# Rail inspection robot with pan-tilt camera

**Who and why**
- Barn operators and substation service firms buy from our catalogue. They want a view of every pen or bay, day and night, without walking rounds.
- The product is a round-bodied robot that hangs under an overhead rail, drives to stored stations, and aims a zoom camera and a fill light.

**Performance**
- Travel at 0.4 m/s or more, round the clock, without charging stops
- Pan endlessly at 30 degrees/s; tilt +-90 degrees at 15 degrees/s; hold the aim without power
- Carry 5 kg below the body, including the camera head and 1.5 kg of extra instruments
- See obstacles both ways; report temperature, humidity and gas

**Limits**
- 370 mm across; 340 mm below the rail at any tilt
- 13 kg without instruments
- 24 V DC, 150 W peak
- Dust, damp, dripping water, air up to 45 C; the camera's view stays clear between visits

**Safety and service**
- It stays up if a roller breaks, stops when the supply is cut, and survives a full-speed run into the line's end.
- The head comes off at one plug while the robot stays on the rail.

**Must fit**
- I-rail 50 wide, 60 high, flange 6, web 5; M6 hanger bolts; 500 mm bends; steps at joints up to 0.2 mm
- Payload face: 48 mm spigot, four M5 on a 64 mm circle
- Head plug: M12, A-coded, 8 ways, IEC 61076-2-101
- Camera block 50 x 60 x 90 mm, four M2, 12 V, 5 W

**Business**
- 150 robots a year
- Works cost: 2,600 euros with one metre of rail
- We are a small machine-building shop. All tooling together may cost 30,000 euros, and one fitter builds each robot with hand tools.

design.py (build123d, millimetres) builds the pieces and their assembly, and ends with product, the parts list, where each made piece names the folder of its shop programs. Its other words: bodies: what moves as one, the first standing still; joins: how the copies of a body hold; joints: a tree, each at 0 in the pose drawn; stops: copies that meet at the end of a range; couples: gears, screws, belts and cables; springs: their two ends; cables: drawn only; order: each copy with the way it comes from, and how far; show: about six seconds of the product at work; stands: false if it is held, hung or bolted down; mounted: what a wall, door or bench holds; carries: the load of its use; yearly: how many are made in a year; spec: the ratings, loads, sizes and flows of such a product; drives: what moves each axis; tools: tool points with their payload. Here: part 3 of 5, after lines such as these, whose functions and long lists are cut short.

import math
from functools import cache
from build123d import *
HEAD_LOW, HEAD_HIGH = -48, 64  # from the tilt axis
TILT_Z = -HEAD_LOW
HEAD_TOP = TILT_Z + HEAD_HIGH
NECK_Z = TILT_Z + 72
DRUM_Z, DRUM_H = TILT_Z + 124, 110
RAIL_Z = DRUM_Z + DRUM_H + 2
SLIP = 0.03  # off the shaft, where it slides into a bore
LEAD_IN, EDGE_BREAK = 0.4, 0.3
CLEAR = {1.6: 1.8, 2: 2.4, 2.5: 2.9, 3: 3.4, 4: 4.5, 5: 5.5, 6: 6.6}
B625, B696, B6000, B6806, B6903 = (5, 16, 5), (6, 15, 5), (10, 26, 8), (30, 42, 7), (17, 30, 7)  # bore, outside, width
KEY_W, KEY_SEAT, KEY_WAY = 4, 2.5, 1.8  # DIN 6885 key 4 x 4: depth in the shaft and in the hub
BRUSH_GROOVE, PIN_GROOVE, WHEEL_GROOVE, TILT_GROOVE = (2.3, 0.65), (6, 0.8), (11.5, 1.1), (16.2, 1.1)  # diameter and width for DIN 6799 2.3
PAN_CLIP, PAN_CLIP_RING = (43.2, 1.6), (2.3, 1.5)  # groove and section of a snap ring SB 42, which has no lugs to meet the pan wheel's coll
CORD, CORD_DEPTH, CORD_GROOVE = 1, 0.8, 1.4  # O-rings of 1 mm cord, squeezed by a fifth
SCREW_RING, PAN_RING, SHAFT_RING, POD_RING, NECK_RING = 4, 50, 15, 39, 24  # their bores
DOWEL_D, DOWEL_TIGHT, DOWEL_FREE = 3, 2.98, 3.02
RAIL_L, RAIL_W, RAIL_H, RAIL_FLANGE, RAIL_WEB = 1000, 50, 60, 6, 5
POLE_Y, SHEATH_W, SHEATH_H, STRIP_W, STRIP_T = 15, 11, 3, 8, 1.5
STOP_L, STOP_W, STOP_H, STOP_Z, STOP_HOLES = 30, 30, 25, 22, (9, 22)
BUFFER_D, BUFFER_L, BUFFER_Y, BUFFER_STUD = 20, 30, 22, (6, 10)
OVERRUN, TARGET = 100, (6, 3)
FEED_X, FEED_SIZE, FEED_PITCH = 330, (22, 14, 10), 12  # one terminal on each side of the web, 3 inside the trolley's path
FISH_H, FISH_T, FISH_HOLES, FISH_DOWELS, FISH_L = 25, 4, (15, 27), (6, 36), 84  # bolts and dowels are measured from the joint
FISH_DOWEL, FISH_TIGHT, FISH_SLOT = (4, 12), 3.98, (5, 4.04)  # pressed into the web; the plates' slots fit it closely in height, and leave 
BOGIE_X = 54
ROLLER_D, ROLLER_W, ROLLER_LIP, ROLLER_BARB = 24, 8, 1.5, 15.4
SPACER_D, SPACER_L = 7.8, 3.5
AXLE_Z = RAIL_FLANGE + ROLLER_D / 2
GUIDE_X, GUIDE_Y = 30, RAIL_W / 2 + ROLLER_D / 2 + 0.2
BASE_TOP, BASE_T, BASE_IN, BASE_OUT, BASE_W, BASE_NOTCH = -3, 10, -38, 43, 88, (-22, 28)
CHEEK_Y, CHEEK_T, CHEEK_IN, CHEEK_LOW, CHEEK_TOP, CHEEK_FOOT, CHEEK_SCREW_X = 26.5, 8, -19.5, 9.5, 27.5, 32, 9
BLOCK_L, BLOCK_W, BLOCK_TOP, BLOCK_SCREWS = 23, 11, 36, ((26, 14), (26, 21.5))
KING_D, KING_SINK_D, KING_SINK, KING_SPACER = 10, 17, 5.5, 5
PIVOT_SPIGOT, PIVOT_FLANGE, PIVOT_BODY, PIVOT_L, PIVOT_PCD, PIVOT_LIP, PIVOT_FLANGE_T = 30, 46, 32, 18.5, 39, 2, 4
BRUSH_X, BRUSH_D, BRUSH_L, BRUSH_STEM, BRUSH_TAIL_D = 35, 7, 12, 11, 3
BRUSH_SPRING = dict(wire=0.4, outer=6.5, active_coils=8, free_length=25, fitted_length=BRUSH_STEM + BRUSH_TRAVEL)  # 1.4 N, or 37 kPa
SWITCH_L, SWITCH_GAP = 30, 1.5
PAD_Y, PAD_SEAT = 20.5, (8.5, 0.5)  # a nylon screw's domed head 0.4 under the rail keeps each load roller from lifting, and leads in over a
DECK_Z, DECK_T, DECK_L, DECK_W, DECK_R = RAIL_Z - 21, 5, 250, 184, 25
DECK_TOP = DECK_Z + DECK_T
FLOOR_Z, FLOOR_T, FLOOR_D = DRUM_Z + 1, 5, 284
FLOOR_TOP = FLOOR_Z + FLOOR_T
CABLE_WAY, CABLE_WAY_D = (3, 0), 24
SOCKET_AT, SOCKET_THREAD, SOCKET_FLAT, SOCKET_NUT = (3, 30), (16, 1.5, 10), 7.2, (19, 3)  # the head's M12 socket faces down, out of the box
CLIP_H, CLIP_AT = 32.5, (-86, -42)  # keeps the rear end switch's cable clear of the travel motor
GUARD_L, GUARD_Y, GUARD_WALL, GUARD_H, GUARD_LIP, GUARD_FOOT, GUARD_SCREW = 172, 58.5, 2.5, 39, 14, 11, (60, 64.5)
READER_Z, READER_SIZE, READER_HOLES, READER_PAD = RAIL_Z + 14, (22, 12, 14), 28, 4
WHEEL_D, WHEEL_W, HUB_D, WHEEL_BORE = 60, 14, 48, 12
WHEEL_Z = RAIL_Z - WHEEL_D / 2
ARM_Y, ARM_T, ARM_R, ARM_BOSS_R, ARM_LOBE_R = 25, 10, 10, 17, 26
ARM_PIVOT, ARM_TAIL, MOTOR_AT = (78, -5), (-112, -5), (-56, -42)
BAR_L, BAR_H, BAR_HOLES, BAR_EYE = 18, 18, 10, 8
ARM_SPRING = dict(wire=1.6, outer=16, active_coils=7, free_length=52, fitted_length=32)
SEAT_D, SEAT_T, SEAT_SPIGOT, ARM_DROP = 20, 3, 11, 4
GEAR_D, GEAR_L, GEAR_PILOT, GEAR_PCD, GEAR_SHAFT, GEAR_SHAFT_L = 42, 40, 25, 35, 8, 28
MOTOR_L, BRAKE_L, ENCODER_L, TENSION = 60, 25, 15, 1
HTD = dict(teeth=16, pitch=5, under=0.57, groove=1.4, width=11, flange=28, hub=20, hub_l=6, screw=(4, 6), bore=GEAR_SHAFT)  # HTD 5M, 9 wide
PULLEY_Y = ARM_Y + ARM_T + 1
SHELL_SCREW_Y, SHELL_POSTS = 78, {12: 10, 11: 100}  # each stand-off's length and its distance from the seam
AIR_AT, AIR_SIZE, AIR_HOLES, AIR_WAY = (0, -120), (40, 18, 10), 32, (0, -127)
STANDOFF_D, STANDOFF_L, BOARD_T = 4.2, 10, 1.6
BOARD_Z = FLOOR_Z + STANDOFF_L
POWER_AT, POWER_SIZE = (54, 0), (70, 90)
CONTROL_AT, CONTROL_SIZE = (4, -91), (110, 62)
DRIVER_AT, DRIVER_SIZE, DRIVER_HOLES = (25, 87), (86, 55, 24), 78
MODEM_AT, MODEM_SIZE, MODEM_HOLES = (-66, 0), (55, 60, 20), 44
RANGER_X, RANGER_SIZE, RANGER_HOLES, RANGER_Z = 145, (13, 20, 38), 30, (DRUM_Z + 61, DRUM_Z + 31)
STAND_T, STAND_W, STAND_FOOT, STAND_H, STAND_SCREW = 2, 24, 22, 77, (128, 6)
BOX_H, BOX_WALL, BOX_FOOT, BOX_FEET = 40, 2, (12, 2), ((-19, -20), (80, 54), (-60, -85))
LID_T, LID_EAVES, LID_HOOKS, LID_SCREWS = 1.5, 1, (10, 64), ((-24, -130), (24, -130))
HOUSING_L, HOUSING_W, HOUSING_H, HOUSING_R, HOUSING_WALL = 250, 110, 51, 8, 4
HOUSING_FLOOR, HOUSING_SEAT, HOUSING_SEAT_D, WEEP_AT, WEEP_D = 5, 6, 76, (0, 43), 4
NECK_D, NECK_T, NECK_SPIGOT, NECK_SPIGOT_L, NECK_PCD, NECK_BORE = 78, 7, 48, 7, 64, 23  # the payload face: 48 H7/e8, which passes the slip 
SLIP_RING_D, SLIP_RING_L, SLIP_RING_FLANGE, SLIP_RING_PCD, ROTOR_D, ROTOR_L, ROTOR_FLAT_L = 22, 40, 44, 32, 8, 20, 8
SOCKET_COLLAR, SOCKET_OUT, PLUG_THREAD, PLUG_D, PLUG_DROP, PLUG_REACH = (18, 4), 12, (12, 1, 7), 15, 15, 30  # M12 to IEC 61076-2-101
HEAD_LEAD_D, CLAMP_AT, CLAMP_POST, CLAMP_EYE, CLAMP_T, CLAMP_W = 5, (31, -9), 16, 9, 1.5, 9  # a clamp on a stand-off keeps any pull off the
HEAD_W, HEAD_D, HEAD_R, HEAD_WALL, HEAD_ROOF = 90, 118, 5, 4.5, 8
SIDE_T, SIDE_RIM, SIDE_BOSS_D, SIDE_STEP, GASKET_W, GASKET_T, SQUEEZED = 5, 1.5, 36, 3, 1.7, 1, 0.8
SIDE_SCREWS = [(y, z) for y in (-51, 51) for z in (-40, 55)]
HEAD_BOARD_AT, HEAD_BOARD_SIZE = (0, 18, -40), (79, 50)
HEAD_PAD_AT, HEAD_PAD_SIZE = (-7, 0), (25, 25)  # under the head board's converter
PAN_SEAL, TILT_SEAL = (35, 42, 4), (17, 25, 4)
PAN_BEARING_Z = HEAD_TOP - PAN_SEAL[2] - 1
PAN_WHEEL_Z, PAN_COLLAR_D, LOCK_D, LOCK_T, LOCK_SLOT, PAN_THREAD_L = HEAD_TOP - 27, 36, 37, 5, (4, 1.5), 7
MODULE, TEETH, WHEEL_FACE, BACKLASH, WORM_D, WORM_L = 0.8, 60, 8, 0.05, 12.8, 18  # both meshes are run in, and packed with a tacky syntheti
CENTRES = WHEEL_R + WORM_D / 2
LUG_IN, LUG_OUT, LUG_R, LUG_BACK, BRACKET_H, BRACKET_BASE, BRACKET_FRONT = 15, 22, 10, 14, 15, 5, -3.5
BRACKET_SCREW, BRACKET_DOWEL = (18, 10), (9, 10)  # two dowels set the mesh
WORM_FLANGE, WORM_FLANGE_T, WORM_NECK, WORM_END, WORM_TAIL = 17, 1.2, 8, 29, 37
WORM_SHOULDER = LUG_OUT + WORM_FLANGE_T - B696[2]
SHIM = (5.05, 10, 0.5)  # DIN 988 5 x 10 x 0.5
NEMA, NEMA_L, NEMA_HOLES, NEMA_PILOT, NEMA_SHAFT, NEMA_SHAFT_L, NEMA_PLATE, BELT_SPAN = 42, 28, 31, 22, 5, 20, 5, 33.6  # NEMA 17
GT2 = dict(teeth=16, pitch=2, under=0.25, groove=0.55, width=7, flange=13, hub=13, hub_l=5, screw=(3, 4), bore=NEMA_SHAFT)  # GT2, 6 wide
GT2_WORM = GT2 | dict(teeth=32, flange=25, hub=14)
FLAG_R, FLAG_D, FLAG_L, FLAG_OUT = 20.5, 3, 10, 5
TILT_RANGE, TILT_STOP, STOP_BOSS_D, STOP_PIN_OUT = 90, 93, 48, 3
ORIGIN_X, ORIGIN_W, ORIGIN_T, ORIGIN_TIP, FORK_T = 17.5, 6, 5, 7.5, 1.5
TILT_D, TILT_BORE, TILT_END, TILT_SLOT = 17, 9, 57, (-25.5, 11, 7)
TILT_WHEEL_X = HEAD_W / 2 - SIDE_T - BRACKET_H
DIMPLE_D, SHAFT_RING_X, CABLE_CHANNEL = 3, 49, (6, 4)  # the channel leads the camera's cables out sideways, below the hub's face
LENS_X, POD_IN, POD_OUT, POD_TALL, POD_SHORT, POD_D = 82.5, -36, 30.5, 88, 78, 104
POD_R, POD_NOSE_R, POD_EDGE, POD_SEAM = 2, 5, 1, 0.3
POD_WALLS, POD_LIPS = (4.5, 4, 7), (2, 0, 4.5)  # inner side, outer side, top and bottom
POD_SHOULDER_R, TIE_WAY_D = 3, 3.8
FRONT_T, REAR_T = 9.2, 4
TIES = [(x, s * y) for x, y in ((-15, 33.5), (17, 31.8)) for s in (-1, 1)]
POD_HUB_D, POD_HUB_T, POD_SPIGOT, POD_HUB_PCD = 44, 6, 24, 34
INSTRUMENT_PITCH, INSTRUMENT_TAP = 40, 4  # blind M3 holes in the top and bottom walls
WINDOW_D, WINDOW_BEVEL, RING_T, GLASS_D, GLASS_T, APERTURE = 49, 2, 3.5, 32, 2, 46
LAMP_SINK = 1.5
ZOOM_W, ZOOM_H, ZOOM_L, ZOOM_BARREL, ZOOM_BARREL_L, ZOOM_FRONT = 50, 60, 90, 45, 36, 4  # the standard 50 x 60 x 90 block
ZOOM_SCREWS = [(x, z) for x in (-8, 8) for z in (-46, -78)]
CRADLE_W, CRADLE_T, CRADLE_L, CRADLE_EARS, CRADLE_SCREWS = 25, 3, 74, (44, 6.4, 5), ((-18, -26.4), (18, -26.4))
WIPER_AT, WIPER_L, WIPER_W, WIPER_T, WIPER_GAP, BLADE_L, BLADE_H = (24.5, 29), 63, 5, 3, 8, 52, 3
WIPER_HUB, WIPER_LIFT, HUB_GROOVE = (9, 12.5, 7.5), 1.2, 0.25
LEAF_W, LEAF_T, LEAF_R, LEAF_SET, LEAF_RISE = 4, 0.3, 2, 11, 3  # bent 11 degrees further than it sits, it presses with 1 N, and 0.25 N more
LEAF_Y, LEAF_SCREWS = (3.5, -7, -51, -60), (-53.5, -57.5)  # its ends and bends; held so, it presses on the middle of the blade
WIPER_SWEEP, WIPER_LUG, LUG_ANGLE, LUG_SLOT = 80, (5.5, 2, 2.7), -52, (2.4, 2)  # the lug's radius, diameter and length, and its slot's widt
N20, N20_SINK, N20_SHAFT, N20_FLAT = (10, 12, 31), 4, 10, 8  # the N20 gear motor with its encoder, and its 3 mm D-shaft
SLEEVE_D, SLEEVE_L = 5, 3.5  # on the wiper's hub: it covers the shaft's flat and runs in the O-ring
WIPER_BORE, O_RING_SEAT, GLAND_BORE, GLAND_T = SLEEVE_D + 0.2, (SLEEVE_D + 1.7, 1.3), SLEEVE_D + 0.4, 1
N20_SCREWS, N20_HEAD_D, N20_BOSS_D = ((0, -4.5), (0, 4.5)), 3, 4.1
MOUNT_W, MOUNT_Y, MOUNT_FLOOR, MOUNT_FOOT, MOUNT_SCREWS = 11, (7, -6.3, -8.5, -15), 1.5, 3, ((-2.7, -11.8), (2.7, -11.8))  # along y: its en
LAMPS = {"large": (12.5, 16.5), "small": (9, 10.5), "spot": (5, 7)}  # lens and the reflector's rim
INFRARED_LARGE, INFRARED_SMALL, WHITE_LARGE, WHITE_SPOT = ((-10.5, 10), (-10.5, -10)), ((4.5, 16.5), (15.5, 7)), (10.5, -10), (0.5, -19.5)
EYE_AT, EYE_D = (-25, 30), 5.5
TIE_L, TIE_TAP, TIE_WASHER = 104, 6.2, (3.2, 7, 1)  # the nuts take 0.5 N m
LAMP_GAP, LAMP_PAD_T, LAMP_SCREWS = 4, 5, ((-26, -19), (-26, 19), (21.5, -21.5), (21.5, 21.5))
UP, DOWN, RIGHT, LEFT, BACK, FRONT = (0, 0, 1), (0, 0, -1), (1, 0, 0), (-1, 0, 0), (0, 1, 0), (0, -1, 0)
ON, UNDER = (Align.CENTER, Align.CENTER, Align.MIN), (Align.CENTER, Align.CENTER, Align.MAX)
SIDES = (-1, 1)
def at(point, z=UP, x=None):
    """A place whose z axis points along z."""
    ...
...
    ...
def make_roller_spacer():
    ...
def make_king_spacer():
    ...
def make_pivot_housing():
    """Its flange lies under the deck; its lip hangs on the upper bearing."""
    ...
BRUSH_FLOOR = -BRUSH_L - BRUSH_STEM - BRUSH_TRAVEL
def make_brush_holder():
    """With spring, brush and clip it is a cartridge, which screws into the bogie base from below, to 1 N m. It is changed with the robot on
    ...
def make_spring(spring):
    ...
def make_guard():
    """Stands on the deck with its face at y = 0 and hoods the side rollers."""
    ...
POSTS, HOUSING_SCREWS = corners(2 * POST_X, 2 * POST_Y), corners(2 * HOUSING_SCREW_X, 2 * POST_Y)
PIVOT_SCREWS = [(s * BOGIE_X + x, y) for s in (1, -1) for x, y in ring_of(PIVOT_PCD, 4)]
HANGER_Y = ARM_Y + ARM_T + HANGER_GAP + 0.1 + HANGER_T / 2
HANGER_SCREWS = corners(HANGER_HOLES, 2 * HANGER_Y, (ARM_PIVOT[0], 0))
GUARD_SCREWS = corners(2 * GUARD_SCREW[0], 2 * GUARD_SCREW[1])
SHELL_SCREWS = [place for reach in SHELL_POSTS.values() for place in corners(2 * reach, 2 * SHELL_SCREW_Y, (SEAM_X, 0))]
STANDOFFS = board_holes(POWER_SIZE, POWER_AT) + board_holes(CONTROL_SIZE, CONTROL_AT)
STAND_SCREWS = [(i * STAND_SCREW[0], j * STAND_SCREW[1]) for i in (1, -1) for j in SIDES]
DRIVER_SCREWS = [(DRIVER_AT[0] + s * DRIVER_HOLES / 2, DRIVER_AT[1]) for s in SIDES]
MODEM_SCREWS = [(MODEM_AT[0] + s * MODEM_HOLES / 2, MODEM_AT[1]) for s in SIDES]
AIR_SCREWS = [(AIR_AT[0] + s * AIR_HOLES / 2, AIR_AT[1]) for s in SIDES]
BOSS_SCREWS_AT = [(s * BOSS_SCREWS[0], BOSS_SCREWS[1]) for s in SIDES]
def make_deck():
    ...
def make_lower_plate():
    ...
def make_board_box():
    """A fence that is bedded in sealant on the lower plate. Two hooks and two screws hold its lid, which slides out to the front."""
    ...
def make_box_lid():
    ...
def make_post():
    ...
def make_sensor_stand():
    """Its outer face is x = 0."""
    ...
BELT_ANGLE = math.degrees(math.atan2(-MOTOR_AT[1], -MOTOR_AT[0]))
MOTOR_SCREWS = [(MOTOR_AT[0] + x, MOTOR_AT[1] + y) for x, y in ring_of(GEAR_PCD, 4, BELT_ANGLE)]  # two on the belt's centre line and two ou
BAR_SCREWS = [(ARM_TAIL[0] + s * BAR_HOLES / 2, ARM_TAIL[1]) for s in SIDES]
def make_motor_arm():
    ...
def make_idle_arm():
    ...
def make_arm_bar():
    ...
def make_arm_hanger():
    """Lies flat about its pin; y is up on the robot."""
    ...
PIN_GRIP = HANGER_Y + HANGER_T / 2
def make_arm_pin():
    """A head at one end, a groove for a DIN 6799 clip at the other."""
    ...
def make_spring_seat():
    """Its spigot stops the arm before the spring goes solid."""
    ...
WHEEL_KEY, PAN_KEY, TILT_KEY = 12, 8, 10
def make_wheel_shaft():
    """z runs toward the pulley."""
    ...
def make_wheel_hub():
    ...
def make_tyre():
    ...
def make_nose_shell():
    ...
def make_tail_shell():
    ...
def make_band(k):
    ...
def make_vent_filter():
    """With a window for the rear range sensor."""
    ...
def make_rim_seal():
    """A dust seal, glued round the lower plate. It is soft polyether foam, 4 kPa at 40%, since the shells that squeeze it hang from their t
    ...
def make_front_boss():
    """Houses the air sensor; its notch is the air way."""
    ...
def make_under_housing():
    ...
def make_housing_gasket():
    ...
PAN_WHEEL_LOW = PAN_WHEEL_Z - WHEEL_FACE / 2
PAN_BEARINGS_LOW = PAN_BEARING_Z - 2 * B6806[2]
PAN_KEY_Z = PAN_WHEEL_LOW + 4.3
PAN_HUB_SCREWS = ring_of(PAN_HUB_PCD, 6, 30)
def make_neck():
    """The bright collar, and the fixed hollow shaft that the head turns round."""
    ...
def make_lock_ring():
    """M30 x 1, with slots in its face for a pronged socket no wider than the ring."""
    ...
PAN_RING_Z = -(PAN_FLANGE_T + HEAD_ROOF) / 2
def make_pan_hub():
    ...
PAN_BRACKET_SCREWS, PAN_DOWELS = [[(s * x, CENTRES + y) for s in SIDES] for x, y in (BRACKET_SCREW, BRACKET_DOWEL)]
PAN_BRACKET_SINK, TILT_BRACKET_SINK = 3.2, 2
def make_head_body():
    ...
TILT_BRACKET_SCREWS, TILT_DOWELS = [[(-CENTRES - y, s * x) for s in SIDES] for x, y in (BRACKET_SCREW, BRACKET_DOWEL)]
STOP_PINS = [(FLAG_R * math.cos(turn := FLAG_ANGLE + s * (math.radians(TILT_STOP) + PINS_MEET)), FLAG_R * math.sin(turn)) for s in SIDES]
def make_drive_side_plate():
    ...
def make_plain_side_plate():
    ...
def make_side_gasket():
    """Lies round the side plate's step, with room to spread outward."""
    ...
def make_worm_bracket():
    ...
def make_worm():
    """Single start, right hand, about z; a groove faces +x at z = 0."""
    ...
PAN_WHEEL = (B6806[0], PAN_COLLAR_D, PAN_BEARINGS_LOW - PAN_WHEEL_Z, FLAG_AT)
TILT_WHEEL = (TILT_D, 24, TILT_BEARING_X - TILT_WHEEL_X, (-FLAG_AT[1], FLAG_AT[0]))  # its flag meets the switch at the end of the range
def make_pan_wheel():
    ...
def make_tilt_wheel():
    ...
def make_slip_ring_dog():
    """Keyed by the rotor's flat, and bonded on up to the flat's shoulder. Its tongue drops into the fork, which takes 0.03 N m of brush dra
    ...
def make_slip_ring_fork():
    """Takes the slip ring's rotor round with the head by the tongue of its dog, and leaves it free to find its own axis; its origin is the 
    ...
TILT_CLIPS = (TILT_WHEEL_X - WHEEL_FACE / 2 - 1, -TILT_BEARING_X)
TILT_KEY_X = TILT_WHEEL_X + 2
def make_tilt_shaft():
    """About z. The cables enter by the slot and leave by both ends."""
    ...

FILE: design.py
# ---------------------------------------------------------------- pods: z = 0 is the front face, y is up
def pod_outline(insets, radius, side=1, beyond=0):
    """The tapered section, set in from its inner side, outer side, and top and bottom."""
    inner, outer = POD_IN + insets[0], POD_OUT - insets[1] + beyond
    half = lambda x: (POD_TALL + (POD_SHORT - POD_TALL) * (x - POD_IN) / (POD_OUT - POD_IN)) / 2 - insets[2]
    with BuildSketch() as outline:
        Polygon(*[(side * x, side * s * half(x)) for x, s in ((inner, -1), (outer, -1), (outer, 1), (inner, 1))], align=None)
        fillet([v for v in outline.vertices() if insets[1] or not insets[2] or side * v.X < 0], radius)
    return outline.sketch


def pod_room():
    """The extrusion's one hollow; the tie rods run through it, one pair in shallow flutes."""
    with BuildSketch() as room:
        add(pod_outline(POD_WALLS, 1))
        with Locations(*TIES[2:]):
            Circle(TIE_WAY_D / 2)
    return room.sketch


def pod_shoulder(side=1):
    """Each end plate bears on the tube's land inside this line, metal on metal, which sets its aim and carries its heat. Its seal lies outside, between shoulder and lip."""
    return pod_outline([lip + CORD_GROOVE for lip in POD_LIPS], POD_SHOULDER_R, side)


def round_nose(side):
    """Rounds the front edge of the outer side."""
    with BuildSketch(Plane.XZ) as corner:
        with Locations((side * POD_OUT, 0)):
            Rectangle(2 * POD_NOSE_R, 2 * POD_NOSE_R)
        with Locations((side * (POD_OUT - POD_NOSE_R), -POD_NOSE_R)):
            Circle(POD_NOSE_R, mode=Mode.SUBTRACT)
    extrude(corner.sketch, POD_TALL, both=True, mode=Mode.SUBTRACT)


POD_LEAN = (POD_TALL - POD_SHORT) / 2 / (POD_OUT - POD_IN)
INSTRUMENT_HOLES = [at((0, s * (POD_TALL / 2 + POD_IN * POD_LEAN), i * INSTRUMENT_PITCH / 2 - POD_D / 2), (POD_LEAN, s, 0), UP) for s in SIDES for i in SIDES]  # square to the walls, and centred on the tilt axis


def make_pod_tube():
    with BuildPart() as tube:
        extrude(pod_outline((0, 0, 0), POD_R), POD_D, dir=DOWN)
        chamfer(tube.edges().group_by(Axis.Z)[0] + tube.edges().group_by(Axis.Z)[-1], POD_EDGE)
        extrude(pod_room(), POD_D, dir=DOWN, mode=Mode.SUBTRACT)
        rebate = pod_outline(POD_LIPS, 3.2, beyond=5)
        extrude(rebate, FRONT_T, dir=DOWN, mode=Mode.SUBTRACT)
        extrude(Pos(0, 0, -POD_D) * rebate, REAR_T, dir=UP, mode=Mode.SUBTRACT)
        round_nose(1)
        with Locations(at((POD_IN, 0, -POD_D / 2), LEFT)):
            bore(POD_SPIGOT, POD_WALLS[0] + 1, LEAD_IN)
            with Locations(*ring_of(POD_HUB_PCD, 4)):
                countersunk(3, POD_WALLS[0] + 1)
        with Locations(*INSTRUMENT_HOLES):
            tapped(3, INSTRUMENT_TAP)
    return tube.part


PLATE_INSETS = (POD_LIPS[0] + POD_SEAM, 0, POD_LIPS[2] + POD_SEAM)


@cache
def make_pod_gasket():
    """An O-ring, as it lies stretched round an end plate's shoulder."""
    path = pod_outline([lip + CORD_GROOVE - CORD / 2 for lip in POD_LIPS], POD_SHOULDER_R + CORD / 2).wire()
    with BuildPart() as ring:
        with BuildSketch(Plane(origin=path @ 0, z_dir=path % 0)):
            Circle(CORD / 2)
        sweep(path=path)
    return ring.part


def make_rear_cover():
    with BuildPart() as cover:
        extrude(pod_outline(PLATE_INSETS, 3.2), REAR_T - CORD_DEPTH, dir=UP)
        extrude(pod_shoulder(), REAR_T, dir=UP)
        with Locations(*TIES):
            Hole(CLEAR[3] / 2)
    return cover.part


def from_behind(places):
    return Locations(*[at((x, y, -FRONT_T), DOWN) for x, y in places])


def front_plate(side):
    """The blank that both pods share."""
    with BuildPart() as plate:
        extrude(pod_outline(PLATE_INSETS, 3.2, side), FRONT_T - CORD_DEPTH, dir=DOWN)
        extrude(pod_shoulder(side), FRONT_T, dir=DOWN)
        round_nose(side)
        with from_behind([(side * x, y) for x, y in TIES]):
            tapped(3, TIE_TAP)
    return plate.part


def lug_path():
    radius, d, _ = WIPER_LUG
    spare = math.degrees((LUG_SLOT[0] - d) / 2 / radius)
    return Edge.make_circle(radius, start_angle=LUG_ANGLE - WIPER_SWEEP + spare, end_angle=LUG_ANGLE - spare)


MOUNT_SINK = N20_SINK + MOUNT_FLOOR + 0.2


def make_camera_plate():
    """Only the window and the wiper's sealed shaft pass through it."""
    with BuildPart() as plate:
        add(front_plate(-1))
        bore(WINDOW_D, RING_T, WINDOW_BEVEL)
        bore(APERTURE, FRONT_T)
        with Locations(WIPER_AT):
            bore(WIPER_BORE, FRONT_T)
            bore(*O_RING_SEAT)
        with BuildSketch(Plane(origin=WIPER_AT)):  # the wiper finds its park at one end
            SlotArc(lug_path(), LUG_SLOT[0])
        extrude(amount=-LUG_SLOT[1], mode=Mode.SUBTRACT)
        with BuildSketch(Plane.XY.offset(-FRONT_T)):  # room for the wiper's gearbox on its mount
            with Locations((WIPER_AT[0], WIPER_AT[1] + (MOUNT_Y[0] + MOUNT_Y[2]) / 2)):
                RectangleRounded(MOUNT_W + 1.4, MOUNT_Y[0] - MOUNT_Y[2] + 0.6, 1.6)
        extrude(amount=MOUNT_SINK, mode=Mode.SUBTRACT)
        with from_behind([(WIPER_AT[0] + x, WIPER_AT[1] + y) for x, y in MOUNT_SCREWS]):
            tapped(2.5, 6)
        with from_behind(CRADLE_SCREWS):
            tapped(3, 6)
    return plate.part


def make_window_ring():
    """Carries the glass flush with the front face, for the wiper."""
    d = WINDOW_D - 0.1
    with BuildPart() as ring:
        turned((GLASS_D, 0), (d - 0.6, 0), (d, -0.3), (d, -RING_T), (GLASS_D - 2, -RING_T), (GLASS_D - 2, -GLASS_T), (GLASS_D, -GLASS_T))
    return ring.part


LAMP_PLACES = {"large": [*INFRARED_LARGE, WHITE_LARGE], "small": list(INFRARED_SMALL), "spot": [WHITE_SPOT]}


def make_lamp_plate():
    with BuildPart() as plate:
        add(front_plate(1))
        bore(WINDOW_D + 1, LAMP_SINK, LAMP_SINK)
        for kind, (d, rim) in LAMPS.items():
            with Locations(*[(x, y, -LAMP_SINK) for x, y in LAMP_PLACES[kind]]):
                bore(d, FRONT_T, (rim - d) / 2)
        with Locations(EYE_AT):
            bore(EYE_D, FRONT_T)
        with from_behind(LAMP_SCREWS):
            tapped(3, 6)
    return plate.part


def make_lamp_spacer():
    return make_ring(3.2, 6, LAMP_GAP)


def make_lamp_pad():
    """A soft gap pad, 3 W/m K, squeezed by a fifth between the lamp board and its plate."""
    with BuildPart() as pad:
        with BuildSketch():
            Polygon(*LAMP_OUTLINE[:3], (LAMP_OUTLINE[0][0], LAMP_OUTLINE[2][1]), align=None)
            with Locations(*LAMP_SCREWS):
                Rectangle(10, 15, mode=Mode.SUBTRACT)
            for kind, (d, _) in LAMPS.items():
                with Locations(*LAMP_PLACES[kind]):
                    Circle(d / 2, mode=Mode.SUBTRACT)
        extrude(amount=LAMP_PAD_T)
    return pad.part

def make_pod_hub():
    """z = 0 lies on the pod's inner wall, with an O-ring round the screws; two pointed set screws seat in the shaft, and hold the pod both round it and along it."""
    spigot, low = POD_SPIGOT - SLIP, -POD_WALLS[0]
    with BuildPart() as hub:
        turned((TILT_D + 1, low), (spigot - 1, low), (spigot, low + 0.5), (spigot, 0), (POD_RING, 0), (POD_RING, CORD_DEPTH), (POD_HUB_D, CORD_DEPTH), (POD_HUB_D, POD_HUB_T), (TILT_D, POD_HUB_T), (TILT_D, low + 0.5))
        with Locations(*[(x, y, POD_HUB_T) for x, y in ring_of(POD_HUB_PCD, 4)]):
            bore(3, POD_HUB_T)
        with Locations(*[at((s * POD_HUB_D / 2, 0, POD_HUB_T / 2), (s, 0, 0)) for s in SIDES]):
            bore(3, POD_HUB_D / 2)
        with Locations((0, 0, POD_HUB_T)):
            Box(CABLE_CHANNEL[0], POD_HUB_D, CABLE_CHANNEL[1], align=(Align.CENTER, Align.MIN, Align.MAX), mode=Mode.SUBTRACT)
    return hub.part


CRADLE_TOP, CRADLE_STEP = -APERTURE / 2 - 0.2, ZOOM_FRONT + ZOOM_BARREL_L - FRONT_T - 0.5


def make_camera_cradle():
    """A deep bar under the lens barrel and a shelf under the zoom block, which lead its heat to the front plate; z = 0 lies on that plate."""
    under, hung = -ZOOM_H / 2 - CRADLE_T, (Align.CENTER, Align.MAX, Align.MAX)
    with BuildPart() as cradle:
        with Locations((0, CRADLE_TOP)):
            Box(CRADLE_W, CRADLE_TOP - under, CRADLE_STEP, align=hung)
            Box(*CRADLE_EARS, align=hung)
        fillet([e for e in cradle.edges().filter_by(Axis.Y) if abs(abs(e.center().X) - CRADLE_W / 2) + abs(e.center().Z + CRADLE_EARS[2]) < 0.1], 2.2)
        with Locations((0, -ZOOM_H / 2)):
            Box(CRADLE_W, CRADLE_T, CRADLE_L, align=hung)
        with Locations(*CRADLE_SCREWS):
            bore(CLEAR[3], CRADLE_EARS[2])
        with Locations(*[at((x, under, z + FRONT_T), FRONT) for x, z in ZOOM_SCREWS]):
            countersunk(2, CRADLE_T)
    return cradle.part


def make_wiper_mount():
    """Holds the wiper's motor from inside the pod; its foot lies on the back of the front plate, which is z = 0."""
    end, inner, outer, toe = MOUNT_Y
    top = N20_SINK + MOUNT_FLOOR
    with BuildPart() as mount:
        with BuildSketch(Plane.YZ):
            Polygon((toe, -MOUNT_FOOT), (inner, -MOUNT_FOOT), (inner, N20_SINK), (end, N20_SINK), (end, top), (outer, top), (outer, 0), (toe, 0), align=None)
        extrude(amount=MOUNT_W / 2, both=True)
        with Locations((0, 0, top)):
            bore(N20_BOSS_D, MOUNT_FLOOR)
            with Locations(*N20_SCREWS):
                bore(CLEAR[1.6], MOUNT_FLOOR, (N20_HEAD_D - CLEAR[1.6]) / 2)
        with Locations(*MOUNT_SCREWS):
            bore(CLEAR[2.5], MOUNT_FOOT)
    return mount.part


def make_wiper_gland():
    """Keeps the O-ring on the sleeve of the wiper's hub."""
    with BuildPart() as gland:
        with BuildSketch():
            with Locations((-3, 1)):
                SlotCenterToCenter(6.4, 7.5, rotation=-18)
            Circle(GLAND_BORE / 2, mode=Mode.SUBTRACT)
        extrude(amount=GLAND_T)
    return gland.part


HUB_SEAT = N20_SHAFT + N20_SINK - FRONT_T - WIPER_LIFT
LEAF_HIGH, LEAF_LOW = WIPER_LIFT + WIPER_HUB[2] - HUB_GROOVE, BLADE_H + WIPER_T
LEAF_SLOPE = math.degrees(math.atan2(LEAF_HIGH - LEAF_LOW, LEAF_Y[1] - LEAF_Y[2]))


def make_wiper_hub():
    """Goes onto the shaft up to a shoulder; the spring lies in its groove. The threadlocker on its two screws seals its bore."""
    wide, tall, thick = WIPER_HUB
    with BuildPart() as hub:
        with BuildSketch():
            RectangleRounded(wide, tall, 1.5)
        extrude(amount=thick)
        turned((0, 0), (SLEEVE_D, 0), (SLEEVE_D, LEAD_IN - SLEEVE_L), (SLEEVE_D - 2 * LEAD_IN, -SLEEVE_L), (0, -SLEEVE_L))
        with Locations(*ring_of(2 * WIPER_LUG[0], 1, LUG_ANGLE)):
            Cylinder(WIPER_LUG[1] / 2, WIPER_LUG[2], align=UNDER)
        with Locations((0, 0, thick)):
            Box(LEAF_W + 0.1, tall, HUB_GROOVE, align=UNDER, mode=Mode.SUBTRACT)
            bore(2.5, thick)
        with Locations(at((0, 0, -SLEEVE_L), DOWN)):
            bore(3, SLEEVE_L + HUB_SEAT)
        with Locations(at((0, tall / 2, HUB_SEAT / 2), BACK)):
            bore(2, tall / 2)
    return hub.part


def make_wiper_spring():
    """A leaf from the hub to the arm; z = 0 is the glass."""
    line = list(zip(LEAF_Y, (LEAF_HIGH, LEAF_HIGH, LEAF_LOW, LEAF_LOW)))
    with BuildPart() as leaf:
        with BuildSketch(Plane.YZ) as section:
            Polygon(*line[::-1], *[(y, z + LEAF_T) for y, z in line], align=None)
            fillet([v for v in section.vertices() if LEAF_Y[3] < v.X < LEAF_Y[0]], LEAF_R)
        extrude(amount=LEAF_W / 2, both=True)
        Hole(CLEAR[2.5] / 2, 2 * LEAF_HIGH)
        with Locations(*[(0, y) for y in LEAF_SCREWS]):
            Hole(CLEAR[1.6] / 2, 2 * LEAF_HIGH)
    return leaf.part


def make_wiper_arm():
    """Backs the blade, and floats on the spring; its origin lies on the shaft."""
    with BuildPart() as arm:
        with Locations((0, -WIPER_GAP)):
            Box(WIPER_W, WIPER_L - WIPER_GAP, WIPER_T, align=(Align.CENTER, Align.MAX, Align.MIN))
        fillet(arm.edges().filter_by(Axis.Y).group_by(Axis.Z)[-1], 1)
        with Locations(*[(0, y, WIPER_T) for y in LEAF_SCREWS]):
            bore(1.6, WIPER_T)
    return arm.part


BLADE_HALF = [(2, 0), (2, -0.7), (0.25, -0.7), (0.25, -1.2), (1, -1.2), (1, -1.5), (0.3, -2), (0.2, -BLADE_H)]  # a thin neck lets the lip tip over at each stroke
BLADE_SECTION = [(-x, z) for x, z in BLADE_HALF] + BLADE_HALF[::-1]


def make_wiper_blade():
    with BuildPart() as blade:
        with BuildSketch(Plane.XZ):
            Polygon(*BLADE_SECTION, align=None)
        extrude(amount=BLADE_L / 2, both=True)
    return blade.part


# ---------------------------------------------------------------- circuit boards
def bare_board(outline, holes):
    with BuildPart() as board:
        with BuildSketch():
            Polygon(*outline, align=None)
            if holes:
                with Locations(*holes):
                    Circle(1.6, mode=Mode.SUBTRACT)
        extrude(amount=BOARD_T)
    return board.part


def oblong(size):
    return [(i * size[0] / 2, j * size[1] / 2) for i, j in ((-1, -1), (1, -1), (1, 1), (-1, 1))]


LAMP_OUTLINE = [(-30.5, -26), (25.5, -26), (25.5, 26), (-19, 26), (-19, 34), (-30.5, 34)]


def make_power_board():
    return bare_board(oblong(POWER_SIZE), board_holes(POWER_SIZE))


def make_control_board():
    return bare_board(oblong(CONTROL_SIZE), board_holes(CONTROL_SIZE))


def make_head_board():
    return bare_board(oblong(HEAD_BOARD_SIZE), [])


def make_head_pad():
    """A soft gap pad, 3 W/m K, squeezed from 4.5 to 3.8 between the head board and the head's floor. It lifts the board by the 0.3 of play in its slots; both are drawn with the board down, at 3.5. A slip film covers its face and leading edge, since it slides in with the board."""
    with BuildPart() as pad:
        Box(*HEAD_PAD_SIZE, HEAD_BOARD_AT[2] - HEAD_LOW - HEAD_WALL, align=UNDER)
    return pad.part


def make_lamp_board():
    return bare_board(LAMP_OUTLINE, LAMP_SCREWS)


# ---------------------------------------------------------------- places
RAIL, DRUM, NECK = Pos(0, 0, RAIL_Z), Pos(0, 0, DRUM_Z), Pos(0, 0, NECK_Z)
TURNS = [Rot(0, 0, 0), Rot(0, 0, 180)]  # front and rear, or near and far
STOPS = [at((s * STOP_X, RAIL_WEB / 2, RAIL_Z + STOP_Z), BACK, (s, 0, 0)) for s in (1, -1)]
FEEDS = [turn * at((FEED_X, RAIL_WEB / 2, RAIL_Z + STOP_Z), BACK, UP) for turn in TURNS]
FISHPLATES = [at((-RAIL_L / 2, s * RAIL_WEB / 2, RAIL_Z + STOP_Z), (0, s, 0)) for s in SIDES]
BOGIES = [turn * Pos(BOGIE_X, 0, RAIL_Z) for turn in TURNS]
SPACER_FOOT = ROLLER_W - ROLLER_LIP - B625[2] - SPACER_L
ROLLERS = [bogie * place for bogie in BOGIES for place in (  # on each bogie: two that carry, then four that guide
    *[at((0, s * (CHEEK_Y + SPACER_FOOT), AXLE_Z), (0, -s, 0), DOWN) for s in SIDES], *[Pos(x, y, BASE_TOP - SPACER_FOOT) for x, y in corners(2 * GUIDE_X, 2 * GUIDE_Y)])]
CHEEKS = [(bogie, s) for bogie in BOGIES for s in SIDES]
BRUSHES = [bogie * Pos(BRUSH_X, s * POLE_Y) for bogie, s in CHEEKS]
PIVOTS = [turn * Pos(BOGIE_X, 0, DECK_TOP) for turn in TURNS]
GUARDS = [turn * Pos(0, -GUARD_Y, DECK_TOP) for turn in TURNS]
READER = GUARDS[1] * at((0, GUARD_WALL + READER_PAD, READER_Z - DECK_TOP), BACK)
STANDS = [turn * Pos(RANGER_X, 0, FLOOR_TOP) for turn in TURNS]
RANGERS = [turn * at((RANGER_X, 0, z), RIGHT, UP) for turn, z in zip(TURNS, RANGER_Z)]
WHEEL = at((0, 0, WHEEL_Z), FRONT)
GEAR = WHEEL * Pos(*MOTOR_AT, ARM_Y)
HTD_PULLEYS = [WHEEL * Pos(0, 0, PULLEY_Y), WHEEL * Pos(*MOTOR_AT, PULLEY_Y)]
SEAT_Z = WHEEL_Z + ARM_TAIL[1] - BAR_H / 2 - ARM_SPRING["fitted_length"]
LID_Z, SLIP_RING_Z = FLOOR_TOP + BOX_H, NECK_Z + NECK_SPIGOT_L
CLAMP_Z, PLUG_Z = NECK_Z + HOUSING_SEAT + CLAMP_POST, FLOOR_Z - SOCKET_OUT
TILT = at((0, 0, TILT_Z), RIGHT, UP)
DRIVES = [Pos(0, CENTRES, PAN_WHEEL_Z), at((TILT_WHEEL_X, -CENTRES, TILT_Z), RIGHT, UP)]  # pan, tilt
WORM_WHEELS = [Pos(0, 0, PAN_WHEEL_Z), TILT * Pos(0, 0, TILT_WHEEL_X)]
WORMS = [drive * at((0, 0, 0), RIGHT, FRONT) for drive in DRIVES]
WORM_BEARINGS = [drive * at((s * WORM_SHOULDER, 0, 0), (s, 0, 0)) for drive in DRIVES for s in SIDES]
STEPPERS = [drive * at((NEMA_PLATE - LUG_OUT, 0, -BELT_SPAN), LEFT, FRONT) for drive in DRIVES]
WORM_OUT = WORM_SHOULDER + B696[2]
GT2_X = -WORM_OUT - SHIM[2]
WORM_PULLEYS, MOTOR_PULLEYS = [[drive * at((GT2_X, 0, z), LEFT, FRONT) for drive in DRIVES] for z in (0, -BELT_SPAN)]
SIDE_PLATES = [at((s * HEAD_W / 2, 0, TILT_Z), (s, 0, 0), (0, s, 0)) for s in (1, -1)]
CAMERA, LAMP = [at((s * LENS_X, -POD_D / 2, TILT_Z), FRONT) for s in SIDES]
PODS = [CAMERA * Rot(0, 0, 180), LAMP]
POD_HUBS = [pod * at((POD_IN + POD_WALLS[0], 0, -POD_D / 2), RIGHT, UP) for pod in PODS]
WIPER = CAMERA * Pos(*WIPER_AT)
LAMP_BOARD_Z = -FRONT_T - LAMP_GAP - BOARD_T
HEAD_BOARD = Pos(0, 0, TILT_Z) * Pos(*HEAD_BOARD_AT)

if __name__ == "__main__":
    roller, spacer, cheek, block, holder, brush = make_roller(), make_roller_spacer(), make_cheek(), make_end_block(), make_brush_holder(), make_brush()
    bracket, worm, tube, htd_pulley = make_worm_bracket(), make_worm(), make_pod_tube(), make_pulley(HTD)
    bearings_6000 = [pivot * Pos(0, 0, -PIVOT_LIP - k * B6000[2]) for pivot in PIVOTS for k in (1, 2)] + [WHEEL * Pos(0, 0, z) for z in (ARM_Y, -ARM_Y - B6000[2])]
    bearings_6806 = [Pos(0, 0, PAN_BEARING_Z - k * B6806[2]) for k in (1, 2)]
    king_nut_z = DECK_TOP - RAIL_Z - PIVOT_LIP - 2 * B6000[2]
    assembly = Compound(children=[
        RAIL * make_rail(),  # Rail-1
        *[RAIL * turn * Pos(0, POLE_Y) * make_conductor_sheath() for turn in TURNS[::-1]],  # Conductor sheath
        *[RAIL * Pos(0, s * POLE_Y) * make_conductor() for s in SIDES],  # Conductor
        *[RAIL * Pos(s * TARGET_X, 0) * make_dowel(*TARGET) for s in SIDES],  # End magnet
        *[stop * make_end_stop() for stop in STOPS],  # End stop
        *[stop * at((0, 0, BUFFER_Y - RAIL_WEB / 2), LEFT) * make_buffer() for stop in STOPS],  # Buffer
        *[stop * at((x, 0, -RAIL_WEB), DOWN) * make_button_screw(5, 12) for stop in STOPS for x in STOP_HOLES],  # Stop screw
        *[feed * make_unit(FEED_SIZE, FEED_PITCH, 3, 7) for feed in FEEDS],  # Feed terminal
        *[feed * at((s * FEED_PITCH / 2, 0, -RAIL_WEB), DOWN) * make_button_screw(3, 10) for feed in FEEDS for s in SIDES],  # Feed screw
        RAIL * Pos(-RAIL_L / 2, 0) * make_entry_ramp(),  # Entry ramp-1
        *[RAIL * at((x, FISH_DOWEL[1] / 2, STOP_Z), FRONT) * make_dowel(*FISH_DOWEL) for x in RAIL_PINS],  # Fish dowel
        *[plate * make_fishplate() for plate in FISHPLATES],  # Fishplate
        *[FISHPLATES[0] * Pos(x, 0, FISH_T) * make_button_screw(5, 20) for x in FISH_BOLTS],  # Fish bolt
        *[FISHPLATES[1] * Pos(x, 0, FISH_T) * make_nut(5, 8, 4.7, 1.5) for x in FISH_BOLTS],  # Fish nut

        *[bogie * Pos(0, 0, BASE_TOP) * make_bogie_base() for bogie in BOGIES],  # Bogie base
        *[bogie * at((0, s * (CHEEK_Y + CHEEK_T / 2), 0), FRONT) * cheek for bogie, s in CHEEKS],  # Cheek
        *[bogie * at((i * CHEEK_SCREW_X, s * (CHEEK_Y + CHEEK_T / 2), BASE_TOP - BASE_T), DOWN) * make_button_screw(4, 20) for bogie, s in CHEEKS for i in SIDES],  # Cheek screw
        *[bogie * at((0, s * (CHEEK_Y - BLOCK_W / 2), 0), FRONT) * block for bogie, s in CHEEKS],  # End block
        *[bogie * at((x, s * (CHEEK_Y + CHEEK_T), z), (0, s, 0)) * make_button_screw(3, 16) for bogie, s in CHEEKS for x, z in BLOCK_SCREWS],  # Block screw
        *[place * roller for place in ROLLERS],  # Roller
        *[place * Pos(0, 0, SPACER_FOOT + SPACER_L) * make_inner_ring(B625) for place in ROLLERS],  # Roller inner ring
        *[place * Pos(0, 0, SPACER_FOOT + SPACER_L) * make_outer_ring(B625) for place in ROLLERS],  # Roller outer ring
        *[place * Pos(0, 0, SPACER_FOOT) * spacer for place in ROLLERS],  # Roller spacer
        *[place * Pos(0, 0, ROLLER_W - ROLLER_LIP) * make_button_screw(5, 16) for place in ROLLERS],  # Roller screw
        *[place * Pos(0, 0, BASE_TOP) * holder for place in BRUSHES],  # Brush holder
        *[place * Pos(0, 0, BRUSH_FLOOR) * make_spring(BRUSH_SPRING) for place in BRUSHES],  # Brush spring
        *[place * brush for place in BRUSHES],  # Brush
        *[place * Pos(0, 0, BRUSH_CLIP_Z - 0.6) * make_circlip(BRUSH_GROOVE[0], 6, 0.6, 1.9) for place in BRUSHES],  # Brush clip
        *[bogie * Pos(BRUSH_X, 0, -SWITCH_GAP - SWITCH_L) * make_dowel(8, SWITCH_L) for bogie in BOGIES],  # End switch
        *[bogie * at((BRUSH_X, 0, BASE_TOP - BASE_T), DOWN) * make_nut(8, 13, 4) for bogie in BOGIES],  # Switch nut
        *[bogie * Pos(0, s * PAD_Y, BASE_TOP - PAD_SEAT[1]) * make_pan_screw(4, 8) for bogie, s in CHEEKS],  # Lift pad
        *[bogie * Pos(0, 0, BASE_TOP - KING_SINK) * make_king_pin() for bogie in BOGIES],  # King pin
        *[bogie * Pos(0, 0, BASE_TOP - BASE_T - KING_SPACER) * make_king_spacer() for bogie in BOGIES],  # King spacer
        *[bogie * at((0, 0, king_nut_z), DOWN) * make_ring(8.4, 16, 1.6) for bogie in BOGIES],  # King washer
        *[bogie * at((0, 0, king_nut_z - 1.6), DOWN) * make_nut(8, 13, 6.8, 2.4) for bogie in BOGIES],  # King nut
        *[place * make_inner_ring(B6000) for place in bearings_6000],  # Main inner ring
        *[place * make_outer_ring(B6000) for place in bearings_6000],  # Main outer ring

        Pos(0, 0, DECK_TOP) * make_deck(),  # Deck-1
        *[pivot * make_pivot_housing() for pivot in PIVOTS],  # Pivot housing
        *[at((x, y, DECK_Z - PIVOT_FLANGE_T), DOWN) * make_button_screw(3, 8) for x, y in PIVOT_SCREWS],  # Pivot screw
        *[guard * make_guard() for guard in GUARDS],  # Guard
        *[Pos(x, y, DECK_TOP + 3) * make_button_screw(4, 8) for x, y in GUARD_SCREWS],  # Guard screw
        READER * make_eared_unit(READER_SIZE, READER_HOLES, 2),  # Code reader-1
        *[READER * Pos(s * READER_HOLES / 2, 0, 2) * make_tapping_screw(2.2, 6.5) for s in SIDES],  # Reader screw

        *[WHEEL * Pos(*ARM_PIVOT, s * HANGER_Y) * make_arm_hanger() for s in SIDES],  # Arm hanger
        *[Pos(x, y, DECK_TOP) * make_button_screw(4, 12) for x, y in HANGER_SCREWS],  # Hanger screw
        WHEEL * Pos(*ARM_PIVOT) * make_arm_pin(),  # Arm pin-1
        WHEEL * Pos(*ARM_PIVOT, -PIN_GRIP - 0.75) * make_circlip(PIN_GROOVE[0], 12, 0.7, 5.3),  # Pin clip-1
        WHEEL * Pos(0, 0, ARM_Y) * make_motor_arm(),  # Motor arm-1
        WHEEL * Pos(0, 0, -ARM_Y) * make_idle_arm(),  # Idle arm-1
        *[WHEEL * at((*ARM_PIVOT, s * (ARM_Y + ARM_T)), (0, 0, s)) * make_bush() for s in (1, -1)],  # Arm bush
        Pos(ARM_TAIL[0], 0, WHEEL_Z + ARM_TAIL[1]) * make_arm_bar(),  # Arm bar-1
        *[WHEEL * at((x, y, s * (ARM_Y + ARM_T)), (0, 0, s)) * make_button_screw(4, 20) for s in (1, -1) for x, y in BAR_SCREWS],  # Bar screw
        Pos(ARM_TAIL[0], 0, DECK_TOP) * make_hexagon_screw(6, 80),  # Spring bolt-1
        Pos(ARM_TAIL[0], 0, SEAT_Z) * make_spring(ARM_SPRING),  # Arm spring-1
        Pos(ARM_TAIL[0], 0, SEAT_Z) * make_spring_seat(),  # Spring seat-1
        at((ARM_TAIL[0], 0, SEAT_Z - SEAT_T), DOWN) * make_nut(6, 10, 5.2, 1.8),  # Spring nut-1
        WHEEL * make_wheel_shaft(),  # Wheel shaft-1
        WHEEL * at((WHEEL_BORE / 2 - KEY_SEAT, 0, 0), RIGHT, UP) * make_key(WHEEL_KEY),  # Wheel key-1
        WHEEL * make_wheel_hub(),  # Wheel hub-1
        WHEEL * make_tyre(),  # Tyre-1
        WHEEL * Pos(0, 0, WHEEL_W / 2 + 0.05) * Rot(0, 0, 90) * make_circlip(WHEEL_GROOVE[0], 16, 1, 2),  # Wheel circlip-1
        GEAR * Rot(0, 0, BELT_ANGLE - 45) * make_gearhead(),  # Gearhead-1
        GEAR * make_motor_shaft(GEAR_SHAFT, 19.5, GEAR_SHAFT_L, 18),  # Gearhead shaft-1
        GEAR * Pos(0, 0, -GEAR_L) * make_travel_motor(),  # Travel motor-1
        GEAR * Pos(0, 0, -GEAR_L - MOTOR_L) * make_can(GEAR_D, BRAKE_L),  # Travel brake-1
        GEAR * Pos(0, 0, -GEAR_L - MOTOR_L - BRAKE_L) * make_can(GEAR_D - 4, ENCODER_L),  # Travel encoder-1
        *[WHEEL * Pos(x, y, ARM_Y + ARM_T) * make_button_screw(4, 16) for x, y in MOTOR_SCREWS],  # Gearhead screw
        *[place * htd_pulley for place in HTD_PULLEYS],  # Travel pulley
        *[place * pulley_screw(HTD) * make_set_screw(*HTD["screw"]) for place in HTD_PULLEYS],  # Travel pulley screw
        HTD_PULLEYS[1] * Rot(0, 0, BELT_ANGLE) * make_belt(HTD, math.hypot(*MOTOR_AT)),  # Travel belt-1

        Pos(0, 0, FLOOR_TOP) * make_lower_plate(),  # Lower plate-1
        Pos(0, 0, FLOOR_Z) * make_rim_seal(),  # Rim seal-1
        *[Pos(x, y, FLOOR_TOP) * make_post() for x, y in POSTS],  # Post
        *[Pos(x, y, DECK_TOP) * make_sunk_screw(5, 16) for x, y in POSTS],  # Deck screw
        *[at((x, y, FLOOR_Z), DOWN) * make_button_screw(5, 16) for x, y in POSTS],  # Post screw
        Pos(*CABLE_WAY, FLOOR_TOP) * make_way_bush(),  # Way bush-1
        Pos(*SOCKET_AT, FLOOR_Z) * make_head_socket(),  # Head socket-1
        Pos(*SOCKET_AT, FLOOR_TOP) * make_nut(SOCKET_THREAD[0], *SOCKET_NUT),  # Socket nut-1
        Pos(*SOCKET_AT, PLUG_Z) * make_head_plug(),  # Head plug-1
        Pos(*CLIP_AT, FLOOR_TOP) * Rot(0, 0, 90) * make_cable_clip(),  # Cable clip-1
        *[Pos(x, y, FLOOR_Z) * make_ring(3, STANDOFF_D, STANDOFF_L) for x, y in STANDOFFS],  # Stand-off
        Pos(*POWER_AT, BOARD_Z) * make_power_board(),  # Power board-1
        Pos(*CONTROL_AT, BOARD_Z) * make_control_board(),  # Control board-1
        *[Pos(x, y, BOARD_Z + BOARD_T) * make_button_screw(3, 6) for x, y in STANDOFFS],  # Board screw
        Pos(0, 0, FLOOR_TOP) * make_board_box(),  # Board box-1
        *[Pos(x, y, FLOOR_TOP + BOX_FOOT[1]) * make_button_screw(3, 6) for x, y in BOX_FEET],  # Box screw
        Pos(0, 0, LID_Z) * make_box_lid(),  # Box lid-1
        *[Pos(x, y, LID_Z + LID_T) * make_tapping_screw(2.9, 9.5) for x, y in LID_SCREWS],  # Lid screw
        Pos(*DRIVER_AT, FLOOR_TOP) * make_eared_unit(DRIVER_SIZE, DRIVER_HOLES, 3),  # Motor driver-1
        *[Pos(x, y, FLOOR_TOP + 2) * make_button_screw(3, 6) for x, y in DRIVER_SCREWS],  # Driver screw
        at((*MODEM_AT, FLOOR_Z), DOWN) * make_unit(MODEM_SIZE, MODEM_HOLES, 3, 7),  # Modem-1
        at((*AIR_AT, FLOOR_Z), DOWN) * make_unit(AIR_SIZE, AIR_HOLES, 3, 7),  # Air sensor-1
        *[Pos(x, y, FLOOR_TOP) * make_button_screw(3, 10) for x, y in MODEM_SCREWS + AIR_SCREWS],  # Unit screw
        Pos(0, 0, FLOOR_Z) * make_front_boss(),  # Front boss-1
        *[Pos(x, y, FLOOR_TOP) * make_tapping_screw(2.9, 13) for x, y in BOSS_SCREWS_AT],  # Boss screw
        *[stand * make_sensor_stand() for stand in STANDS],  # Sensor stand
        *[Pos(x, y, FLOOR_TOP + STAND_T) * make_button_screw(3, 6) for x, y in STAND_SCREWS],  # Stand screw
        *[ranger * make_ranger() for ranger in RANGERS],  # Range sensor
        *[ranger * at((s * RANGER_HOLES / 2, 0, -STAND_T), DOWN) * make_button_screw(3, 6) for ranger in RANGERS for s in SIDES],  # Sensor screw

        DRUM * make_nose_shell(),  # Nose shell-1
        DRUM * make_tail_shell(),  # Tail shell-1
        DRUM * make_band(0),  # Upper band-1
        DRUM * make_band(1),  # Lower band-1
        DRUM * Rot(0, 0, 180) * make_vent_filter(),  # Vent filter-1
        *[Pos(x, y, DECK_TOP) * make_shell_post(max(SHELL_POSTS)) for x, y in SHELL_SCREWS[:4]],  # Long stand-off
        *[Pos(x, y, DECK_TOP) * make_shell_post(min(SHELL_POSTS)) for x, y in SHELL_SCREWS[4:]],  # Short stand-off
        *[Pos(x, y, DRUM_Z + DRUM_H) * make_button_screw(4, 8) for x, y in SHELL_SCREWS],  # Shell screw

        NECK * make_under_housing(),  # Under-housing-1
        NECK * Pos(0, 0, HOUSING_H - 0.25) * make_housing_gasket(),  # Housing gasket-1
        *[Pos(x, y, FLOOR_TOP) * make_cap_screw(5, 16) for x, y in HOUSING_SCREWS],  # Housing screw
        NECK * make_neck(),  # Neck-1
        *[NECK * Pos(x, y, HOUSING_SEAT) * make_cap_screw(5, 12) for x, y in ring_of(NECK_PCD, 4)],  # Neck screw
        NECK * Pos(*CLAMP_AT, HOUSING_SEAT) * make_shell_post(CLAMP_POST, 5),  # Clamp stand-off-1
        Pos(*CLAMP_AT, CLAMP_Z) * make_lead_clamp(),  # Lead clamp-1
        Pos(*CLAMP_AT, CLAMP_Z + 2 * CLAMP_T) * make_button_screw(4, 8),  # Clamp screw-1
        Pos(0, 0, SLIP_RING_Z - CORD_DEPTH / 2) * make_o_ring(NECK_RING),  # Neck O-ring-1
        Pos(0, 0, SLIP_RING_Z) * make_slip_ring(),  # Slip ring-1
        at((0, 0, SLIP_RING_Z - SLIP_RING_L), DOWN) * make_slip_ring_rotor(),  # Slip ring rotor-1
        at((0, 0, SLIP_RING_Z - SLIP_RING_L - ROTOR_L + ROTOR_FLAT_L), DOWN) * make_slip_ring_dog(),  # Slip ring dog-1
        *[Pos(x, y, SLIP_RING_Z + 2.5) * make_button_screw(3, 8) for x, y in ring_of(SLIP_RING_PCD, 3, 90)],  # Slip ring screw
        WORM_WHEELS[0] * make_pan_wheel(),  # Pan wheel-1
        at((B6806[0] / 2 - KEY_SEAT, 0, PAN_KEY_Z), RIGHT, UP) * make_key(PAN_KEY),  # Pan key-1
        Pos(0, 0, PAN_WHEEL_LOW - LOCK_T) * make_lock_ring(),  # Lock ring-1
        WORM_WHEELS[0] * Pos(*PAN_WHEEL[3], -WHEEL_FACE / 2 - FLAG_OUT) * make_dowel(FLAG_D, FLAG_L),  # Pan flag-1
        *[place * make_inner_ring(B6806) for place in bearings_6806],  # Pan inner ring
        *[place * make_outer_ring(B6806) for place in bearings_6806],  # Pan outer ring
        Pos(0, 0, PAN_BEARINGS_LOW - 0.05 - PAN_CLIP_RING[1]) * make_circlip(PAN_CLIP[0] - 2 * PAN_CLIP_RING[0], PAN_CLIP[0], PAN_CLIP_RING[1], 6),  # Pan circlip-1
        Pos(0, 0, HEAD_TOP - PAN_SEAL[2]) * make_lip_seal(PAN_SEAL),  # Pan seal-1
        Pos(0, 0, HEAD_TOP) * make_pan_hub(),  # Pan hub-1
        Pos(0, 0, HEAD_TOP + PAN_RING_Z) * make_o_ring(PAN_RING),  # Pan O-ring-1
        *[Pos(x, y, HEAD_TOP) * make_sunk_screw(3, 8) for x, y in PAN_HUB_SCREWS],  # Pan hub screw

        Pos(0, 0, TILT_Z) * make_head_body(),  # Head body-1
        SIDE_PLATES[0] * make_drive_side_plate(),  # Drive side plate-1
        SIDE_PLATES[1] * make_plain_side_plate(),  # Plain side plate-1
        *[side * Pos(0, 0, -SIDE_T) * make_side_gasket() for side in SIDE_PLATES],  # Side gasket
        *[side * Pos(x, y) * make_sunk_screw(3, 12) for side in SIDE_PLATES for x, y in SIDE_SCREWS],  # Side screw
        *[side * Pos(x, y, CORD_DEPTH / 2 - SIDE_T) * make_o_ring(SCREW_RING) for side in SIDE_PLATES for x, y in SIDE_SCREWS],  # Side O-ring
        *[SIDE_PLATES[0] * Pos(x, y, -SIDE_T - B6903[2] - STOP_PIN_OUT) * make_dowel(FLAG_D, FLAG_L) for x, y in STOP_PINS],  # Stop pin
        HEAD_BOARD * make_head_board(),  # Head board-1
        HEAD_BOARD * Pos(*HEAD_PAD_AT) * make_head_pad(),  # Head pad-1
        *[drive * bracket for drive in DRIVES],  # Worm bracket
        *[drive * Pos(s * BRACKET_SCREW[0], BRACKET_SCREW[1], BRACKET_H - CORD_DEPTH / 2) * make_o_ring(SCREW_RING) for drive in DRIVES for s in SIDES],  # Bracket O-ring
        *[Pos(x, y, HEAD_TOP - PAN_BRACKET_SINK) * make_cap_screw(3, 16) for x, y in PAN_BRACKET_SCREWS],  # Pan bracket screw
        *[SIDE_PLATES[0] * Pos(x, y, -TILT_BRACKET_SINK) * make_button_screw(3, 10) for x, y in TILT_BRACKET_SCREWS],  # Tilt bracket screw
        *[Pos(x, y, HEAD_TOP - 16) * make_dowel(DOWEL_D, 16) for x, y in PAN_DOWELS],  # Pan dowel
        *[SIDE_PLATES[0] * Pos(x, y, -10) * make_dowel(DOWEL_D, 10) for x, y in TILT_DOWELS],  # Tilt dowel
        *[place * worm for place in WORMS],  # Worm
        *[place * make_inner_ring(B696) for place in WORM_BEARINGS],  # Worm inner ring
        *[place * make_outer_ring(B696, WORM_FLANGE) for place in WORM_BEARINGS],  # Worm outer ring
        *[place * Pos(0, 0, WORM_OUT) * make_nut(5, 8, 2.5) for place in WORMS],  # Worm nut
        *[place * Pos(0, 0, GT2_X) * make_ring(*SHIM) for place in WORMS],  # Worm shim
        *[place * make_stepper() for place in STEPPERS],  # Stepper
        *[place * make_motor_shaft(NEMA_SHAFT, NEMA_L - 4.5, NEMA_SHAFT_L, 15) for place in STEPPERS],  # Stepper shaft
        *[place * Pos(x, y, NEMA_PLATE) * make_button_screw(3, 8) for place in STEPPERS for x, y in corners(NEMA_HOLES, NEMA_HOLES)],  # Stepper screw
        *[place * make_pulley(GT2) for place in MOTOR_PULLEYS],  # Head pulley
        *[place * make_pulley(GT2_WORM) for place in WORM_PULLEYS],  # Worm pulley
        *[place * pulley_screw(GT2) * make_set_screw(*GT2["screw"]) for pair in zip(WORM_PULLEYS, MOTOR_PULLEYS) for place in pair],  # Head pulley screw
        *[drive * at((GT2_X, 0, -BELT_SPAN), LEFT, UP) * make_belt(GT2, BELT_SPAN, GT2_WORM) for drive in DRIVES],  # Head belt
        *[drive * Pos(ORIGIN_X, 0, -LUG_R) * make_origin_switch() for drive in DRIVES],  # Origin switch
        Pos(0, 0, PAN_WHEEL_Z - LUG_R - ORIGIN_T) * make_slip_ring_fork(),  # Slip ring fork-1
        *[drive * at((ORIGIN_X, BRACKET_SCREW[1], -LUG_R - ORIGIN_T - t), DOWN) * make_cap_screw(2.5, 12) for drive, t in zip(DRIVES, (FORK_T, 0))],  # Origin screw

        TILT * make_tilt_shaft(),  # Tilt shaft-1
        at((TILT_END, 0, TILT_Z), RIGHT) * make_cable_bush(),  # Cable bush-1
        at((TILT_SLOT[0], 0, TILT_Z), BACK) * make_slot_grommet(),  # Slot grommet-1
        WORM_WHEELS[1] * make_tilt_wheel(),  # Tilt wheel-1
        WORM_WHEELS[1] * Pos(*TILT_WHEEL[3], -WHEEL_FACE / 2 - FLAG_OUT) * make_dowel(FLAG_D, FLAG_OUT + WHEEL_FACE + STOP_PIN_OUT),  # Tilt flag-1
        *[at((s * SHAFT_RING_X, 0, TILT_Z), RIGHT) * make_o_ring(SHAFT_RING) for s in SIDES],  # Shaft O-ring
        TILT * at((TILT_D / 2 - KEY_SEAT, 0, TILT_KEY_X), RIGHT, UP) * make_key(TILT_KEY),  # Tilt key-1
        *[TILT * Pos(0, 0, x) * make_circlip(TILT_GROOVE[0], 21, 1, 2.5) for x in TILT_CLIPS],  # Tilt circlip
        *[side * Pos(0, 0, -SIDE_T - B6903[2]) * make_inner_ring(B6903) for side in SIDE_PLATES],  # Tilt inner ring
        *[side * Pos(0, 0, -SIDE_T - B6903[2]) * make_outer_ring(B6903) for side in SIDE_PLATES],  # Tilt outer ring
        *[side * Pos(0, 0, -0.9 - TILT_SEAL[2]) * make_lip_seal(TILT_SEAL) for side in SIDE_PLATES],  # Tilt seal

        *[pod * tube for pod in PODS],  # Pod tube
        *[place * make_pod_hub() for place in POD_HUBS],  # Pod hub
        *[place * Pos(0, 0, CORD_DEPTH / 2) * make_o_ring(POD_RING) for place in POD_HUBS],  # Pod O-ring
        *[place * at((x, y, -POD_WALLS[0]), DOWN) * make_sunk_screw(3, 10) for place in POD_HUBS for x, y in ring_of(POD_HUB_PCD, 4)],  # Pod hub screw
        *[place * at((s * (TILT_D / 2 - 0.4 * DIMPLE_D + 12), 0, POD_HUB_T / 2), (s, 0, 0)) * make_cone_screw(3, 12) for place in POD_HUBS for s in (1, -1)],  # Pod set screw
        *[pod * Pos(0, 0, z) * make_pod_gasket() for pod in PODS for z in (CORD_DEPTH / 2 - FRONT_T, REAR_T - CORD_DEPTH / 2 - POD_D)],  # Pod gasket
        *[pod * Pos(0, 0, -POD_D) * make_rear_cover() for pod in PODS],  # Rear cover
